**Reusable shipping box for 200 mm wafers on film frames**

**Who needs it and why**
- Wafer fabs and dicing houses ship and store wafers taped across flat ring frames. The film tears and the wafers chip if anything touches them.

**What it must take**
- 25 standard 200 mm film frames: 296 mm outside, 276 mm across flats, 250 mm bore; each flat is 107 mm long.
- Steel frames 1.2 mm thick, or plastic frames up to 2.6 mm with tape.
- 5.2 kg payload.
- Contact only on the frame's border, outside the bore.
- No rattle, with one frame or 25.

**Handling**
- Opened, loaded and closed by one person in gloves, without tools.
- Each release point needs a pull of 10 to 30 N, so that it doesn't open by chance.
- A full box lifted by its top stays shut.
- Two full boxes can stand on a third without sliding off.
- Room for a flat 90 × 80 mm label.

**Size and mass**
- At most 320 mm wide, 250 mm deep and 340 mm high when closed, to suit the foam-lined carton.
- At most 1.1 kg empty.

**Environment**
- Cleanroom: no lubricant, coating or shedding material.
- Keeps dust out. A sealed bag outside it handles moisture.
- Transport at -10 to 60 °C.
- Washed in detergent and deionised water at 60 °C, or wiped with isopropanol.

**Making it**
- 30,000 boxes a year.
- Maker: a plastics moulding shop. Its tools have one cavity, and boxes are put together by hand.

## Design

**What the frames ask for**

The payload weighs 5.2 × 9.81 = 51 N, or 2 N a frame. The border between bore and flat is only (276 - 250)/2 = 13 mm wide, and every support must stay on it. Slots must pass a 2.6 mm frame, yet keep a 1.2 mm one from leaning into its neighbour.

**Layout**

| Choice | Taken | Alternative and why it loses |
|---|---|---|
| Frames | Standing on a flat, parallel to the front | Lying flat, they need 276 mm both ways; the depth limit is 250 mm |
| Split | Rim at 180 mm; 110 mm of each frame stands clear to be gripped | Rim near 280 mm: about 10 mm stands clear, and the taller ribs' draft leaves a slot of about 2 mm at this pitch |
| Grip from above | Separate sprung cushion | Foam sheds and holds wash water; fingers moulded in the lid need cores through its roof |
| Closure | Four tabs moulded on the lid | Separate clasps add parts and crevices to wash |

The height adds up as 14.5 mm to the frame's seat, 276 mm of frame, 15.5 mm for the cushion and 3 mm of roof: 309 mm.

Most walls are 2 mm, with 3 mm in the floor and roof, which take the frames' weight and the cushion's push. Making the other 0.3 m² of wall 3 mm too would add about 0.27 kg and pass the 1.1 kg limit.

**Wide slots that still hold a thin frame**

Twenty-six ribs line each side of the base at 6.35 mm pitch. Each is 0.8 mm thick at the top and thickens downward, with 0.5° of draft a flank. Plain ribs would let a steel frame lean 2.2 mm at the rib tops, 160 mm above its seat. That is 3.8 mm at the frame's top, more than the cushion can gather.

So each rib carries a 1.2 mm bead on one flank, rearward on the right side and forward on the left. A steel frame now has 0.2 mm of play 71 mm above its seat, so its top leans 0.8 mm. Beads on both flanks would leave about 1.6 mm and shut out plastic frames. With one, the gap is 2.8 mm at the lowest point a frame reaches, and a plastic frame skews about 0.2°.

Beads at opposite ends only work if the frame stands square. Two floor rails 70 mm apart see to that, with 90° vees under the 107 mm flat. The end vees lie 1 mm lower than the middle ones, because floor and roof give most in the middle.

The slot bottoms leave 1.2 to 2.5 mm over the flats. At the frame's mid-height the ribs stop 127.5 mm from the centre, outside the bore's 125 mm radius even when the frame sits to one side.

In the lid, 24 ribs a side pass between the frames' upper arcs. Their entry edges are bevelled to 0.5 mm.

**Gripping one frame or 25**

A full box bows: floor, roof and latches together give about 2 mm under the fingers' push. A stiff pad would be loose in a full box or too tight on a lone frame. The cushion therefore has one soft L-shaped finger a slot, set to meet a steel frame 3.5 to 4.5 mm before the lid seats.

Fingers come from right and left in turn. All on one side, with 1 mm gaps, they could be only 5.3 mm wide, less than the 6.2 mm mouth of a jaw. Alternating makes room for 10 mm. The leg is 1.6 mm thick and the arm thins toward its jaw, so both bend.

At about 0.4 N/mm, an estimate, 2.5 mm of bend gives 1 N on each steel frame in a full box. That won't hold a 2 N frame down in a jolt, so the finger's heel, about 3 mm above a lone middle frame and 3 + 2 = 5 mm above those in a full box, stops it. The fingers must be thicker but bend less, as plastic frames already strain them to their limit, and that takes a stiffer roof and floor. How hard they then press has to be worked out, as the latches carry it too.

**Joint and latches**

The lid rests on the base's rim, and a band laps it by 5 mm all round, latch recesses included. Play is 0.3 mm a side. Chamfers on both parts gather about 2.4 mm.

Each 41 × 56 mm tab has a window that drops over a ramped catch. The sill overlaps the ledge by 1.85 mm. Lifting a full box by its lid loads the latches with at most 60 N of weight and up to 25 × 1.6 = 40 N from the fingers on plastic frames, or 25 N each. Beside the window the tab has 19 × 2.6 = 49 mm², so the tension is 0.5 MPa.

The latches stand 158 mm apart, which leaves a label panel about 111 mm wide between them, front and rear.

**Stacking**

Two full boxes put 2 × 60 = 120 N on the roof. Four feet stand in stepped-down roof corners with about 1 mm of play. Feet are 9 mm high and seats 6 mm deep, so 3 mm is left for a sagging floor and a rising roof, which take about 2 mm of it.

**Pieces and processes**

Polypropylene (PP) takes the detergent and isopropanol, and springs back after bending. Polycarbonate creeps less, but hot alkaline detergent can crack it where fingers stay strained. Even at a minute a shot, 30,000 shots take 500 hours, so one cavity each is enough.

| Piece | Material | Process | What it asks of the shape |
|---|---|---|---|
| Base | Natural PP | Injection moulding | 1° shell draft; hollow feet; a slide for each catch; sprue under the floor, drilled off |
| Lid | Natural PP | Injection moulding | Ribs drawn vertically; a slide for each tab; a core blade behind each cushion lug; sprue in a roof dimple |
| Cushion | Natural PP | Injection moulding, two plates | No undercuts; openings above the fingers for the core |

Nothing is bought in.

**Assembly**

1. Mould the parts, trim the sprues, let them rest, and gauge them.
2. Wash and dry. The base dries upside down, since its hollow feet hold water.
3. Push the cushion into the inverted lid until its two end bows snap over the lugs.
4. Press the lid onto the base until four tabs click.

**Check against the brief**

| Target | Verdict |
|---|---|
| 25 frames, up to 2.6 mm thick | Met: narrowest gap 2.8 mm |
| Border contact only | Met: ribs 1.9 mm outside the bore with the frame hard to one side |
| No rattle, one frame or 25 | Missed in a jolt, otherwise to be tested: about 1 N a steel frame when full, 1.8 N on a lone one |
| One person in gloves, no tools | No tools needed; to be tested in gloves: 11 mm of finger room behind each tab, front pair freed before the rear |
| Release 10 to 30 N | Missed: about 5 N estimated |
| 5.2 kg payload, box lifted by its top | To be tested: bending at the window corners |
| Two full boxes on top | Met for sliding, but the stack tips at under 10°; sag under long load to be tested |
| 90 × 80 mm label | Met: flat area about 100 × 95 mm |
| 320 × 250 × 340 mm | Met: 288 × 225 × 309 mm |
| 1.1 kg empty | Met as modelled: 935 g; the stiffening may add up to 1100 - 935 = 165 g |
| Clean, dust kept out | Lapped all round, not airtight; to be tested |
| -10 to 60 °C, hot wash | Not shown: creep at 60 °C to be worked out, and a tough PP grade chosen, as plain PP turns brittle near 0 °C; then to be tested |

Weak spots, all still open:
- The long tab gives fingers room but also leverage, hence the light release. No stop keeps it from being pulled too far; one must be added. The tab's root and hood must be stiffened for a pull of about 3 × 5 = 15 N, as the 5 N is only an estimate; their strain has to be worked out, and so has the push to close the lid, which grows too.
- PP creeps. Grip may fall to 0.2 N or less after long storage at 60 °C, and stacked floors and roofs may then touch. The cushion is replaceable, but the new fingers, floor and roof must be sized for this creep.
- A lone plastic frame at -10 °C strains its finger to about 1.2%, the limit of spring-back. The thicker finger must stay below that.
- The side ribs are thicker than the 2 mm wall near their feet, and may leave sink marks. The buyer has to be asked whether these matter.
- Three free-standing boxes tip at under 10° (70 mm half-base, centre of mass about 455 mm up), so they need a carton or rack. If the buyer can't promise one, feet and roof must be made wider.
- Natural PP insulates. Static-sensitive wafers need a black grade; whether the buyer ships any isn't known yet.

The model below still has the light latches, the soft fingers and the unstiffened roof and floor. Please don't order moulds from it: all of these must be put right first.

design.py (build123d, millimetres) builds the pieces and their assembly, and ends with product, the parts list, where each made piece names the folder of its shop programs. Its other words: bodies: what moves as one, the first standing still; joins: how the copies of a body hold; joints: a tree, each at 0 in the pose drawn; after: joints that move first; holds_by: the pair that keeps a setting, or hand, or load; flexible: thin and springy; stops: copies that meet at the end of a range; order: each copy with the way it comes from, and how far; show: about six seconds of the product at work; comes_out: pulls right out; limbs: a latch, tab or flap that bends as part of its piece; carries: the load of its use; yearly: how many are made in a year; spec: the ratings, loads, sizes and flows of such a product.

FILE: design.py
"""Upright shipper for 25 film frames with 200 mm wafers: base, lid and cushion, moulded in natural PP."""
from functools import cache
from math import radians, tan

from build123d import *
from build123d.topology import topo_explore_connected_faces


WIDTH, DEPTH, HEIGHT = 288, 225, 309
WALL, DRAFT, RIB_DRAFT = 2, 1, 0.5
DECK = 3  # floor and roof, which bear the frames' weight and the cushion's push
EDGE_R, ROOT_R = 3, 1
LEAN, RIB_LEAN = tan(radians(DRAFT)), tan(radians(RIB_DRAFT))
BURY = WALL / 2  # ribs start this far inside their wall

# Joint. Sizes named _X and _Y count from the middle. Base and lid narrow away from the height RIM.
RIM, BAND_Z, CORNER_R = 180, 175, 13
RIM_X, RIM_Y = WIDTH / 2 - WALL, DEPTH / 2 - WALL
PLAY, LEAD, LEAD_H = 0.3, 1, 1.5  # rim and band are both chamfered, so that the lid finds its place

# Frame slots for film frame 200: bottoms 1 to 2.5 over the flats, ribs outside the bore
SLOTS, PITCH = 25, 6.35
SLOT_Y = [(k - SLOTS // 2) * PITCH for k in range(SLOTS)]
FRAME_FLATS, SLOT_SPAN, FRAME_SEAT = 276, 278.5, 14.5
FRAME_TOP = FRAME_SEAT + FRAME_FLATS
FRAME_T, GROOVE, GROOVE_MOUTH = 1.2, 3.2, 5.5  # steel frames; the slots also take taped plastic ones of 2.6
VEE_FLAT = 0.6  # rails and fingers grip a frame's edge in 90 degree vees
VEE_SINK = (FRAME_T - VEE_FLAT) / 2
RIB_TIP, RIB_ROOT, RIB_LAND, RIB_LEAD = 0.8, 1.5, 0.5, 5

# Base
FLOOR_Z, FLOOR_X, TROUGH_X, KNEE_R = 9, 73, 132, 8
BAY_Z, RECESS_W, RECESS_Y = 76, 47, 99
FOOT_X, FOOT_Y, FOOT_W = 50, 62, 23
GUIDE_X, GUIDE_TOP, GUIDE_R = 126, 174, 11
BEAD_X, BEAD_H, BEAD_TOP = 133, 1.2, 167
RAIL_X, RAIL_TOP = 35, 22
CAMBER = 1  # the end seats lie lower, as floor and roof give most in the middle
SPOT_D, SPOT_DEEP, WELL_D = 5, 1.5, 10  # the spot is under the floor

# Lid
LID_Y, COLLAR_Z, COLLAR_R = 101, 188, 4
LEDGE_X, LEDGE_Z, ROOF_X, NECK_Z, SHOULDER_R = 106, 228, 72, 274, 6
POCKET_X, POCKET_Y, POCKET_Z = 132, 83, 237
SEAT_X, SEAT_Y, SEAT_Z = FOOT_X - 1, FOOT_Y - 1, 303  # 3 shallower than the feet, as floor and roof of full boxes bow 2 together
DIMPLE_D, DIMPLE_DEEP, GATE_D = 24, 0.6, 4.5  # the sprue is clipped flush with the roof, inside the dimple
STEADY_PITCH, STEADY_Z, STEADY_LAND, STEADY_TOE = 44.5, 176, 1.5, 1.5

# Latches
LATCH_X = 79
HOOD_TOP, HOOD_Y, HOOD_R, ARCH_W = 190, 112, 5, RECESS_W - 2 * WALL
GUSSET_TOP, GUSSET_Y = 214, 106
TAB_W, TAB_Y, TAB_ROOT, TAB_END, TAB_BEAD = 41, 109, 185, 129, 2.5
TAB_FACE, TAB_END_T = HOOD_Y - (TAB_ROOT - RIM) * LEAN, 1.8  # the tab thins from the hood's face to its end
WINDOW_W, WINDOW_H, SILL_Z = 22, 5, 168
CATCH_W, CATCH_Y, CATCH_Z = 19, TAB_Y + 2, SILL_Z + PLAY
RAMP_TOP, RAMP_H, RAMP_ANGLE, RAMP_LAND = 175, 3, 35, 0.6
TAB_SWING, LIFT = 7.5, 170

# Cushion
CUSHION_TOP, FLANGE_X, FLANGE_Y = HEIGHT - DECK, 28, 95.5
TRAY_X, TRAY_Y, TRAY_Z, TRAY_R, TRAY_DRAFT = 24, 84, 291, 3, 3
TRAY_LEAN = tan(radians(TRAY_DRAFT))
NOSE_X, NOSE_TIP_X, NOSE_Z, WING_Z = 9.5, 3.5, 281, 296
SKIN, PRELOAD = 1.5, 4.5  # a finger takes half of PRELOAD in a full box, and nearly all on a lone frame
STROKE = 3  # a jolted frame rises until its finger's heel stops it, short of the lid
FINGER_X, FINGER_W, FINGER_TOP, FINGER_R = 4, 10, 302, 1.1
LEG_X, FINGER_T, ARM_TAPER, CROOK_R = 27, 1.6, 0.9, 3  # the arm thins toward its jaw, so that it bends all along
FINGER_Z, HEEL_Z = FRAME_TOP + VEE_SINK - PRELOAD, FRAME_TOP + STROKE
FINGER_SLOPE = (HEEL_Z - FINGER_Z) / (LEG_X - (CUSHION_TOP - HEEL_Z) * TRAY_LEAN - FINGER_X)
JAW_L, JAW_MOUTH = 1.5, 6.2
SPINE_Z, STAY_T = 298.5, 1.6
LUG_Y, LUG_W, LUG_T, LUG_H, BARB, BARB_ANGLE = 92, 12, 1.4, 7.5, 0.3, 30
BOW_Y, BOW_W, BOW_H, BOW_GRIP = 87, 40, 4.5, 0.3  # the bows are drawn free, BOW_GRIP into the lugs

ON_EDGE = (Align.CENTER, Align.MIN)
BOTH_WAYS = [Rot(0, 0, 0), Rot(0, 0, 180)]
LATCHES = [way * Pos(x, 0) for way in BOTH_WAYS for x in (-LATCH_X, LATCH_X)]
FINGERS = [Pos(0, y) * BOTH_WAYS[k % 2] for k, y in enumerate(SLOT_Y)]
STAYS = [place * Rot(0, 0, 180) for place in FINGERS]


def mirrored(half):
    """The corners of a symmetric outline, from those of its right half."""
    return [*half, *[(-x, y) for x, y in reversed(half) if x]]


def drafted(plan, z0, z1, angle=DRAFT):
    """A plan at height z0, drawn out to z1 and narrowing on the way."""
    with BuildPart() as body:
        with BuildSketch(Plane.XY.offset(z0)):
            add(plan)
        extrude(amount=z1 - z0)
        draft(body.faces().filter_by(Plane.XY, reverse=True), Plane((0, 0, z0), z_dir=(0, 0, z1 - z0)), angle)
    return body.part


def block(width, y0, y1, z0, z1, angle=DRAFT):
    """A drafted block that reaches toward the front from y0 to y1."""
    with BuildSketch() as plan:
        with Locations((0, -y1)):
            Rectangle(width, y1 - y0, align=ON_EDGE)
    return drafted(plan.sketch, z0, z1, angle)


def gable(half_outline, half_depth, inset, z1):
    """An outline mirrored about YZ, between a front and a rear that are drafted from the joint toward z1."""
    with BuildPart() as body:
        with BuildSketch(Plane.XZ):
            Polygon(*mirrored(half_outline), align=None)
            if inset:
                offset(amount=-inset, kind=Kind.INTERSECTION)
        extrude(amount=DEPTH, both=True)
        add(block(2 * WIDTH, inset - half_depth, half_depth - inset, RIM, z1), mode=Mode.INTERSECT)
    return body.part


def rib(outline, root, tip, root_t=RIB_ROOT, tip_t=RIB_TIP):
    """A rib with this outline in the XZ plane, which thins from the point root to the point tip."""
    way = Vector(tip[0] - root[0], 0, tip[1] - root[1])
    with BuildPart() as body:
        with BuildSketch(Plane.XZ):
            add(outline)
        extrude(amount=root_t, both=True)
        with BuildSketch(Plane((root[0], 0, root[1]), x_dir=way, z_dir=way.cross(Vector(0, 1, 0)))):
            Polygon((0, -root_t / 2), (way.length, -tip_t / 2), (way.length, tip_t / 2), (0, root_t / 2), align=None)
        extrude(amount=WIDTH, both=True, mode=Mode.INTERSECT)
    return body.part


def corners(part, inside=False):
    """The outside (or inside) edges that are still sharp, except those at the joint."""
    found = ShapeList()
    for edge in part.edges().filter_by(lambda e: abs(e.center().Z - RIM) > 1):
        middle = edge @ 0.5
        a, b = (Face(f).normal_at(middle) for f in topo_explore_connected_faces(edge, part))
        if a.get_angle(b) > 5 and part.is_inside(middle + (a - b) / 10) == inside:
            found.append(edge)
    return found


def bays(inset):
    """The outline of the joint, in three parts between the latch recesses."""
    with BuildSketch() as plan:
        RectangleRounded(2 * (RIM_X - inset), 2 * (RIM_Y - inset), CORNER_R - inset)
        with GridLocations(2 * LATCH_X, 0, 2, 1):
            Rectangle(RECESS_W + 2 * inset, DEPTH, mode=Mode.SUBTRACT)
    return plan.faces()


@cache
def base_form(inset):
    """The outside of the base, or with inset = WALL the room in it."""
    knee_z, foot_top = FLOOR_Z + TROUGH_X - FLOOR_X, 2 * FLOOR_Z
    toe_y, extra = RECESS_Y - (RIM - foot_top) * LEAN, DECK - WALL if inset else 0
    trough = [(FLOOR_X + extra, FLOOR_Z + extra), (TROUGH_X, knee_z), (TROUGH_X + RIM * LEAN, knee_z + RIM)]
    with BuildPart() as foot:
        add(block(FOOT_W - 2 * inset, FOOT_Y + inset, toe_y - inset, foot_top, inset))
        fillet(foot.edges().filter_by_position(Axis.Z, -1, foot_top - 1), EDGE_R - inset)
    with BuildPart() as form:
        add(gable(trough, RECESS_Y, inset, 0))
        fillet(form.edges().filter_by(Axis.Y).filter_by_position(Axis.Z, 0, BAY_Z), KNEE_R - inset)
        # Corner bays and label panels
        add([drafted(bay, RIM, BAY_Z + inset) for bay in bays(inset)])
        fillet(corners(form.part), EDGE_R - inset)
        fillet(corners(form.part, inside=True), ROOT_R + inset)
        with Locations(*BOTH_WAYS), GridLocations(2 * FOOT_X + FOOT_W, 0, 2, 1):
            add(foot)
    return form.part


def catch():
    """A ledge with two ramps, on the wall of a latch recess."""
    root = RECESS_Y - BURY
    with BuildPart() as body:
        with BuildSketch(Plane.XZ.offset(root)):
            with Locations((0, CATCH_Z - (CATCH_Y - root) * LEAN)):
                Rectangle(CATCH_W, RIM - CATCH_Z, align=ON_EDGE)
            with Locations((0, CATCH_Z + WALL)):
                Rectangle(CATCH_W - 2 * WALL, RIM - CATCH_Z, align=ON_EDGE, mode=Mode.SUBTRACT)
        extrude(amount=CATCH_Y - root)
        draft(body.faces().filter_by(Plane.XZ, reverse=True), Plane.XZ.offset(root), DRAFT)
        with BuildSketch(Plane.YZ):
            Polygon((-CATCH_Y, CATCH_Z + RAMP_LAND), (-CATCH_Y + RAMP_H * tan(radians(RAMP_ANGLE)), CATCH_Z + RAMP_LAND + RAMP_H),
                    (-root, RAMP_TOP), (-root, RIM), (-CATCH_Y, RIM), align=None)
        extrude(amount=CATCH_W, both=True, mode=Mode.SUBTRACT)
    return body.part


def make_base():
    floor, step = FLOOR_Z + DECK, BAY_Z + BURY
    guide_foot = FLOOR_Z + WALL + GUIDE_X - FLOOR_X
    guide_h = GUIDE_TOP - guide_foot
    taper = (0, guide_foot), (0, GUIDE_TOP), RIB_TIP + 2 * guide_h * RIB_LEAN
    in_wall = [(RIM_X - BURY - (RIM - z) * LEAN, z) for z in (step, GUIDE_TOP)]
    with BuildSketch() as guide:
        Polygon((GUIDE_X, guide_foot), (TROUGH_X - BURY, guide_foot + TROUGH_X - BURY - GUIDE_X), (TROUGH_X - BURY, step),
                *in_wall, (GUIDE_X + guide_h * LEAN, GUIDE_TOP), align=None)
        fillet(guide.vertices().group_by(Axis.Y)[-1].sort_by(Axis.X)[0], GUIDE_R)
    with BuildSketch() as rail:
        with Locations((0, floor)):
            Trapezoid(SLOTS * PITCH + WALL, RAIL_TOP - floor, 90 - DRAFT, align=ON_EDGE)
        for y in SLOT_Y:
            vee = FRAME_SEAT - VEE_SINK - CAMBER * (y / SLOT_Y[0]) ** 2
            flank = [(VEE_FLAT / 2, vee), (GROOVE / 2, vee + (GROOVE - VEE_FLAT) / 2), (GROOVE_MOUTH / 2, RAIL_TOP)]
            with Locations((y, 0)):
                Polygon(*mirrored(flank), align=None, mode=Mode.SUBTRACT)
    with BuildSketch() as bead:
        crest = [(RIB_TIP / 2 + (GUIDE_TOP - z) * RIB_LEAN + BEAD_H, z) for z in (step, BEAD_TOP)]
        Polygon((0, step), *crest, (0, BEAD_TOP + RIB_LEAD), align=None)
    with BuildPart() as base:
        add(base_form(0))
        rim = base.faces().sort_by(Axis.Z)[-1]
        chamfer(rim.edges(), LEAD, LEAD_H, reference=rim)
        add(base_form(WALL), mode=Mode.SUBTRACT)
        # Slot bottoms, with a lead-in and less draft than the wall
        with BuildSketch(Plane.XZ):
            Polygon(*in_wall, (SLOT_SPAN / 2, GUIDE_TOP - WALL), (SLOT_SPAN / 2 - (GUIDE_TOP - step) * RIB_LEAN, step), align=None)
            mirror(about=Plane.YZ)
        extrude(amount=SLOTS * PITCH / 2, both=True)
        # Side guides. Each has a bead on one flank, rearward on the right and forward on the left. The rails' vees keep a frame square,
        # so one bead or the other stops it leaning; a thick frame skews a quarter of a degree between them
        with Locations(*BOTH_WAYS), GridLocations(0, PITCH, 1, SLOTS + 1):
            add(rib(guide.sketch, *taper) + Pos(BEAD_X, 0) * Rot(0, 0, 90) * rib(bead.sketch, *taper))
        # Toothed floor rails
        with GridLocations(2 * RAIL_X, 0, 2, 1):
            add(rib(rail.sketch, (0, floor), (0, RAIL_TOP), WALL, RIB_ROOT), rotation=(0, 0, 90))
        with Locations(*LATCHES):
            add(catch())
        # The spot where the sprue is trimmed off, under a lens that keeps the floor's thickness
        with BuildSketch(Plane.XZ):
            Polygon((0, floor), (WELL_D / 2, floor), (0, floor + SPOT_DEEP), align=None)
        revolve(axis=Axis.Z)
        with Locations((0, 0, FLOOR_Z + SPOT_DEEP / 2)):
            Cone(SPOT_D / 2, 0, SPOT_DEEP, mode=Mode.SUBTRACT)
    return base.part


@cache
def lid_form(inset):
    """The outside of the lid above the joint, or with inset = WALL the room in it."""
    skirt = [(RIM_X - (z - RIM) * LEAN, z) for z in (BAND_Z, LEDGE_Z)]
    neck = [(ROOF_X + (HEIGHT - z) * LEAN, z) for z in (NECK_Z, HEIGHT - (DECK - WALL if inset else 0))]
    with BuildSketch() as seats:
        with GridLocations(2 * SEAT_X + ROOF_X, 2 * SEAT_Y + ROOF_X, 2, 2):
            RectangleRounded(ROOF_X + 2 * inset, ROOF_X + 2 * inset, WALL + inset)
    with BuildPart() as pockets:
        add(gable([(POCKET_X + (POCKET_Z - BAND_Z) * LEAN, BAND_Z), (POCKET_X, POCKET_Z), (POCKET_X + POCKET_Z - SEAT_Z, SEAT_Z)],
                  POCKET_Y, inset, HEIGHT))
        fillet(corners(pockets.part), EDGE_R - inset)
    with BuildPart() as collar:
        add([drafted(bay, RIM, COLLAR_Z - inset) for bay in bays(inset)])
        top = collar.edges().group_by(Axis.Z)[-1]
        fillet(top - top.filter_by(Axis.Y).filter_by_position(Axis.X, -POCKET_X, POCKET_X), COLLAR_R - inset)
    with BuildPart() as form:
        add(gable([*skirt, (LEDGE_X, LEDGE_Z), *neck], LID_Y, inset, HEIGHT))
        fillet(corners(form.part, inside=True), EDGE_R + inset)
        fillet(corners(form.part).filter_by_position(Axis.Z, RIM, SEAT_Z), SHOULDER_R - inset)
        # Seats for the feet of the next box
        add([drafted(seat, HEIGHT, SEAT_Z - inset) for seat in seats.faces()], mode=Mode.SUBTRACT)
        fillet(corners(form.part, inside=True), ROOT_R + inset)
        fillet(corners(form.part), EDGE_R - inset)
        # Shoulder pockets over the frames' arcs
        add(pockets)
        fillet(corners(form.part, inside=True), ROOT_R + inset / 2)
        add(collar)
    return form.part


@cache
def lid_outside():
    """The lid before it is hollowed: its form, with the band, the latch hoods and the dimple round the gate."""
    with BuildSketch() as band:
        RectangleRounded(WIDTH, DEPTH, CORNER_R + WALL)
    with BuildSketch() as gusset:
        Polygon((-GUSSET_Y, HOOD_TOP), (BURY - LID_Y, HOOD_TOP), (BURY - LID_Y, GUSSET_TOP), align=None)
    with BuildPart() as hood:
        add(block(RECESS_W + 2 * WALL, LID_Y - BURY, HOOD_Y, RIM, HOOD_TOP))
        fillet(hood.edges().group_by(Axis.Z)[-1].sort_by(Axis.Y)[0], HOOD_R)
        with GridLocations(RECESS_W + BURY, 0, 2, 1):
            add(rib(gusset.sketch, (0, HOOD_TOP), (0, GUSSET_TOP)), rotation=(0, 0, 90))
    with BuildPart() as outside:
        add(drafted(band.sketch, BAND_Z, RIM + WALL))
        fillet(outside.edges().group_by(Axis.Z)[-1], ROOT_R)
        add(lid_form(0))
        with Locations(*LATCHES):
            add(hood)
        with BuildSketch(Plane.XY.offset(HEIGHT)):
            Circle(DIMPLE_D / 2)
            Circle(GATE_D / 2, mode=Mode.SUBTRACT)
        extrude(amount=-DIMPLE_DEEP, mode=Mode.SUBTRACT)
    return outside.part


def tab():
    """A latch tab with its edge beads and its window. It flares a little, to leave the core."""
    back = TAB_Y + (TAB_ROOT - TAB_END) * RIB_LEAN
    with BuildPart() as body:
        with BuildSketch(Plane.YZ):
            Polygon((-TAB_Y, TAB_ROOT), (-TAB_FACE, TAB_ROOT), (-DEPTH / 2, TAB_END), (-back, TAB_END), align=None)
        extrude(amount=TAB_W / 2, both=True)
        fillet(body.edges().filter_by(Axis.Y).group_by(Axis.Z)[0], WALL)
        with BuildSketch(Plane.YZ):
            Polygon((-TAB_FACE, TAB_ROOT), (-DEPTH, TAB_END), (-back - TAB_END_T, TAB_END), align=None)
        extrude(amount=TAB_W / 2 - TAB_BEAD, both=True, mode=Mode.SUBTRACT)
        with BuildSketch(Plane.XZ), Locations((0, SILL_Z)):
            RectangleRounded(WINDOW_W, WINDOW_H, ROOT_R, align=ON_EDGE)
        extrude(amount=DEPTH, mode=Mode.SUBTRACT)
    return body.part


def lug():
    """A barbed leaf under the roof, for one end of the cushion."""
    ledge, end = CUSHION_TOP - BOW_H, CUSHION_TOP - LUG_H
    crest = ledge - BARB * tan(radians(BARB_ANGLE))
    with BuildSketch() as side:
        Polygon((LUG_Y - BOW_H * LEAN, CUSHION_TOP), (LUG_Y, ledge), (LUG_Y - BARB, crest), (LUG_Y - BARB, crest - RIB_LAND),
                (LUG_Y + LUG_T - RIB_LAND, end), (LUG_Y + LUG_T, end), (LUG_Y + LUG_T + LUG_H * LEAN, CUSHION_TOP), align=None)
    return Rot(0, 0, 90) * rib(side.sketch, (0, CUSHION_TOP), (0, end), LUG_W, LUG_W - 2 * LUG_H * LEAN)


def make_lid():
    ledge, slope = LEDGE_Z - BURY, POCKET_X + POCKET_Z - WALL  # x + z = slope inside the pocket's 45 degree wall
    rise = (slope - LEDGE_X - ledge) / 2
    mouth, panel = PLAY + (RIM - BAND_Z) * LEAN, RIM_Y - WALL - PLAY
    with BuildSketch() as socket:
        add(bays(-mouth))
        Rectangle(2 * TROUGH_X, 2 * (RECESS_Y + mouth))
        fillet(socket.vertices().filter_by(lambda v: RECESS_Y < abs(v.Y) < LID_Y), ROOT_R + LEAD / 2)
    with BuildPart() as arch:
        add(block(ARCH_W, LID_Y, TAB_Y, TAB_ROOT, HOOD_TOP - WALL))
        fillet(arch.edges().group_by(Axis.Z)[-1].sort_by(Axis.Y)[0], HOOD_R / 2)
        add(block(ARCH_W, LID_Y, DEPTH, TAB_ROOT, BAND_Z, -RIB_DRAFT))
    with BuildSketch() as blade:
        Polygon((LEDGE_X, ledge), (POCKET_X - BURY, ledge), (POCKET_X - BURY, slope - POCKET_X + BURY),
                (ROOF_X - BURY, slope - ROOF_X + BURY), (ROOF_X - BURY / 2, NECK_Z), align=None)
    with BuildPart() as guide:
        add(rib(blade.sketch, (LEDGE_X + rise, ledge + rise), (LEDGE_X, ledge)))
        with BuildSketch(Plane.YZ):
            Polygon(*mirrored([(RIB_LAND / 2, ledge), (RIB_ROOT, ledge + RIB_LEAD), (RIB_ROOT, HEIGHT)]), align=None)
        extrude(amount=POCKET_X, mode=Mode.INTERSECT)
    with BuildSketch() as steady:
        Polygon((BURY - LID_Y, COLLAR_Z - BURY), (-panel, COLLAR_Z - BURY), (BURY - RIM_Y, COLLAR_Z - WALL), (BURY - RIM_Y, RIM),
                (-panel, RIM), (STEADY_LAND * LEAN - panel, RIM - STEADY_LAND), (STEADY_TOE - panel, STEADY_Z),
                (COLLAR_R - panel, STEADY_Z), align=None)
    with BuildPart() as lid:
        add(lid_outside())
        add([lid_form(WALL), drafted(socket.sketch, BAND_Z, RIM)], mode=Mode.SUBTRACT)
        edge = lid.faces().sort_by(Axis.Z)[0]
        chamfer(edge.inner_wires()[0].edges(), LEAD, LEAD_H, reference=edge)
        # The arches leave the band standing round each latch recess, so that the joint is lapped all the way
        with Locations(*LATCHES):
            add(arch, mode=Mode.SUBTRACT)
            add(tab())
        # Shoulder guides, thinning square to the slope, with bevelled entry edges. The pockets' ends guide the outer frames
        with Locations(*BOTH_WAYS), GridLocations(0, PITCH, 1, SLOTS - 1):
            add(guide)
        # Short ribs that sit on the base's label panels and steady them from inside
        with Locations(*BOTH_WAYS), GridLocations(STEADY_PITCH, 0, 3, 1):
            add(rib(steady.sketch, (0, COLLAR_Z), (0, STEADY_Z), WALL, RIB_ROOT), rotation=(0, 0, 90))
        # Cushion lugs
        with Locations(*BOTH_WAYS):
            add(lug())
    return lid.part


def channel(inset):
    """The section of the cushion's channel, two sides and a V floor, or with inset = FINGER_T of the room in it."""
    side = [(LEG_X - (CUSHION_TOP - z) * TRAY_LEAN, z) for z in (HEEL_Z, HEIGHT)]
    taper, radius = (ARM_TAPER, CROOK_R + inset) if inset else (0, TRAY_R)
    with BuildSketch() as section:
        Polygon(*mirrored([(0, FINGER_Z - FINGER_X * FINGER_SLOPE - taper), *side]), align=None)
        fillet(section.vertices().group_by(Axis.Y)[1], radius)
        if inset:
            offset(amount=-inset, kind=Kind.INTERSECTION)
    return section.sketch


def window():
    """The opening in the cushion's flange, down to the underside of spine and stays."""
    with BuildSketch() as section:
        add(channel(FINGER_T))
        Polygon(*mirrored([(FINGER_X, SPINE_Z), (LEG_X - TRAY_R, FINGER_TOP), (LEG_X, FINGER_TOP), (LEG_X, CUSHION_TOP)]),
                align=None, mode=Mode.INTERSECT)
    length = 2 * (TRAY_Y - SKIN)
    return rib(section.sketch, (0, CUSHION_TOP), (0, SPINE_Z), length, length - 2 * (CUSHION_TOP - SPINE_Z) * TRAY_LEAN)


def finger():
    """A spring finger with a vee jaw. Its leg bends as well as its arm, and the jaw swings clear of the opposite ones."""
    jaw_z = FINGER_Z - (JAW_MOUTH - VEE_FLAT) / 2
    with BuildSketch() as leaf:
        add(channel(0))
        add(channel(FINGER_T), mode=Mode.SUBTRACT)
        with Locations((FINGER_X, 0)):
            Rectangle(LEG_X, CUSHION_TOP, align=Align.MIN, mode=Mode.INTERSECT)
    with BuildPart() as body:
        with BuildSketch(Plane.YZ.offset(FINGER_X)):
            Polygon(*mirrored([(VEE_FLAT / 2, FINGER_Z), (JAW_MOUTH / 2, jaw_z), (JAW_MOUTH / 2 + RIB_LAND, jaw_z),
                               (JAW_MOUTH / 2 + RIB_TIP, FINGER_Z + SKIN / 2)]), align=None)
        extrude(amount=2 * JAW_L, dir=(1, 0, FINGER_SLOPE))
        with BuildSketch(Plane.XZ), Locations((FINGER_X + JAW_L / 2, FINGER_Z + SKIN)):
            Trapezoid(JAW_L, FINGER_Z + SKIN - jaw_z, 90 - TRAY_DRAFT, rotation=180, align=ON_EDGE)
        extrude(amount=FINGER_W, both=True, mode=Mode.INTERSECT)
        add(rib(leaf.sketch, (0, CUSHION_TOP), (0, FINGER_Z), FINGER_W, FINGER_W - 2 * (CUSHION_TOP - FINGER_Z) * LEAN))
    return body.part


def make_cushion():
    with BuildSketch() as ladder:
        Rectangle(STAY_T, 2 * TRAY_Y)
        with Locations(*STAYS):
            Rectangle(LEG_X, STAY_T, align=(Align.MIN, Align.CENTER))
    with BuildSketch() as bows:
        RectangleRounded(BOW_W, 2 * (LUG_Y + BOW_GRIP), TRAY_R)
        with GridLocations(LUG_W + PLAY + SKIN, 2 * LUG_Y + LUG_T, 2, 2):
            Rectangle(SKIN, 2 * LUG_T)
        RectangleRounded(BOW_W - 2 * SKIN, 2 * (LUG_Y + BOW_GRIP - SKIN), TRAY_R - SKIN, mode=Mode.SUBTRACT)
        Rectangle(BOW_W, 2 * TRAY_Y, mode=Mode.SUBTRACT)
    with BuildSketch() as end:
        side = [(TRAY_X - (WING_Z - z) * TRAY_LEAN, z) for z in (TRAY_Z, WING_Z)]
        Polygon(*mirrored([(NOSE_TIP_X, NOSE_Z), (NOSE_X, TRAY_Z), *side, (FLANGE_X - BURY, CUSHION_TOP)]), align=None)
        fillet(end.vertices().filter_by_position(Axis.Y, 0, TRAY_Z), TRAY_R)
    with BuildPart() as cushion:
        # The channel's sides run through above the fingers, and thicken toward the flange
        with BuildSketch(Plane.XZ):
            Polygon(*mirrored([(LEG_X - (CUSHION_TOP - FINGER_TOP) * TRAY_LEAN, FINGER_TOP), (FLANGE_X, CUSHION_TOP - SKIN)]), align=None)
        extrude(amount=TRAY_Y, both=True)
        # Flange, whose corners locate it between the lid's front and rear
        with BuildSketch(Plane.XY.offset(CUSHION_TOP)):
            RectangleRounded(2 * FLANGE_X, 2 * FLANGE_Y, TRAY_R)
            with GridLocations(0, 2 * FLANGE_Y, 1, 2):
                Rectangle(BOW_W + 2 * SKIN, 2 * (FLANGE_Y - BOW_Y), mode=Mode.SUBTRACT)
        extrude(amount=-SKIN)
        # A sprung bow at each end snaps over a lug, which its two ears hold sideways
        add([drafted(bow, CUSHION_TOP, CUSHION_TOP - BOW_H) for bow in bows.faces()])
        # A spine and a stay opposite each finger bear on the roof, so that the fingers can't twist the sides
        add(window(), mode=Mode.SUBTRACT)
        add(window() & drafted(ladder.sketch, SPINE_Z, CUSHION_TOP))
        # End walls with their noses
        with GridLocations(0, 2 * TRAY_Y, 1, 2):
            add(rib(end.sketch, (0, CUSHION_TOP), (0, NOSE_Z)))
        # One finger a slot, from right and left in turn, with rounded roots
        with Locations(*FINGERS):
            add(finger())
        roots = cushion.edges().filter_by(Axis.X).filter_by_position(Axis.Z, FINGER_TOP - PLAY, FINGER_TOP + PLAY)
        fillet(roots.filter_by(lambda e: abs(e.center().X) > LEG_X - FINGER_T and abs(e.center().Y) < TRAY_Y - WALL), FINGER_R)
    return cushion.part


if __name__ == "__main__":
    assembly = Compound(children=[
        Location() * make_base(),  # Base-1
        Location() * make_lid(),  # Lid-1
        Location() * make_cushion(),  # Cushion-1
    ])

TABS = {"front left tab": (-LATCH_X, -1), "front right tab": (LATCH_X, -1), "rear left tab": (-LATCH_X, 1), "rear right tab": (LATCH_X, 1)}
PULLED, SPRUNG = dict.fromkeys(TABS, TAB_SWING), dict.fromkeys(TABS, 0)
NATURAL = "milky clear #e2e5dc plastic"

product = {
    "name": "200 mm wafer frame shipper box",
    "yearly": 30000,
    "pieces": {
        "Base": {"folder": "base", "material": "PP", "finish": NATURAL},
        "Lid": {"folder": "lid", "material": "PP", "finish": NATURAL},
        "Cushion": {"folder": "cushion", "material": "PP", "finish": "#f2f2ec plastic", "flexible": True},
    },
    "bodies": {"base": ["Base-1"], "lid": ["Lid-1", "Cushion-1"]},
    "joins": [["Cushion-1", "Lid-1", "snap"]],
    "limbs": [{"name": name, "of": "Lid-1", "at": [x, side * (TAB_Y + TAB_FACE) / 2, TAB_ROOT], "axis": [side, 0, 0], "range": [0, TAB_SWING],
               "box": [[x - TAB_W / 2 - 1, side * TAB_Y - 4, TAB_END - 1], [x + TAB_W / 2 + 1, side * TAB_Y + 4, TAB_ROOT]]}
              for name, (x, side) in TABS.items()],
    # Shut, the lid is held by its four tabs; lifted, by hand.
    "joints": [{"name": "lift", "type": "slide", "on": "base", "moves": "lid", "at": [0, 0, RIM], "axis": [0, 0, 1], "range": [0, LIFT],
                "comes_out": True, "after": PULLED, "holds_by": "hand"}],
    "stops": [{"joint": "lift", "at": 0, "between": ["Lid-1", "Base-1"]}],
    "order": [
        {"put": ["Base-1"]},
        {"group": "cover", "steps": [{"put": ["Lid-1"]}, {"put": ["Cushion-1"], "from": [0, 0, -1], "travel": HEIGHT - TAB_END}]},
        {"put": ["@cover"], "from": [0, 0, 1], "travel": LIFT},
    ],
    "show": [
        {"move": PULLED, "seconds": 0.7},
        {"move": {"lift": LIFT / 3}, "seconds": 0.8},
        {"move": {"lift": LIFT, **SPRUNG}, "seconds": 1.5},
        {"move": {"lift": LIFT / 3, **PULLED}, "seconds": 1.5},
        {"move": {"lift": 0}, "seconds": 1},
        {"move": SPRUNG, "seconds": 0.4},
    ],
    "carries": [{"on": ["Lid-1"], "newtons": 120},  # two full boxes on the roof seats
                {"on": ["Base-1"], "newtons": 52}],  # 25 frames with wafers on the rails
    "spec": {"size": [WIDTH, DEPTH, HEIGHT], "grams": 935, "wafer": 200, "celsius": [-10, 60], "range_c": [-10, 60],
             "mates": [["Base-1", "frame slots 200", [0, 0, RIM], [0, 0, 1]]]},
}
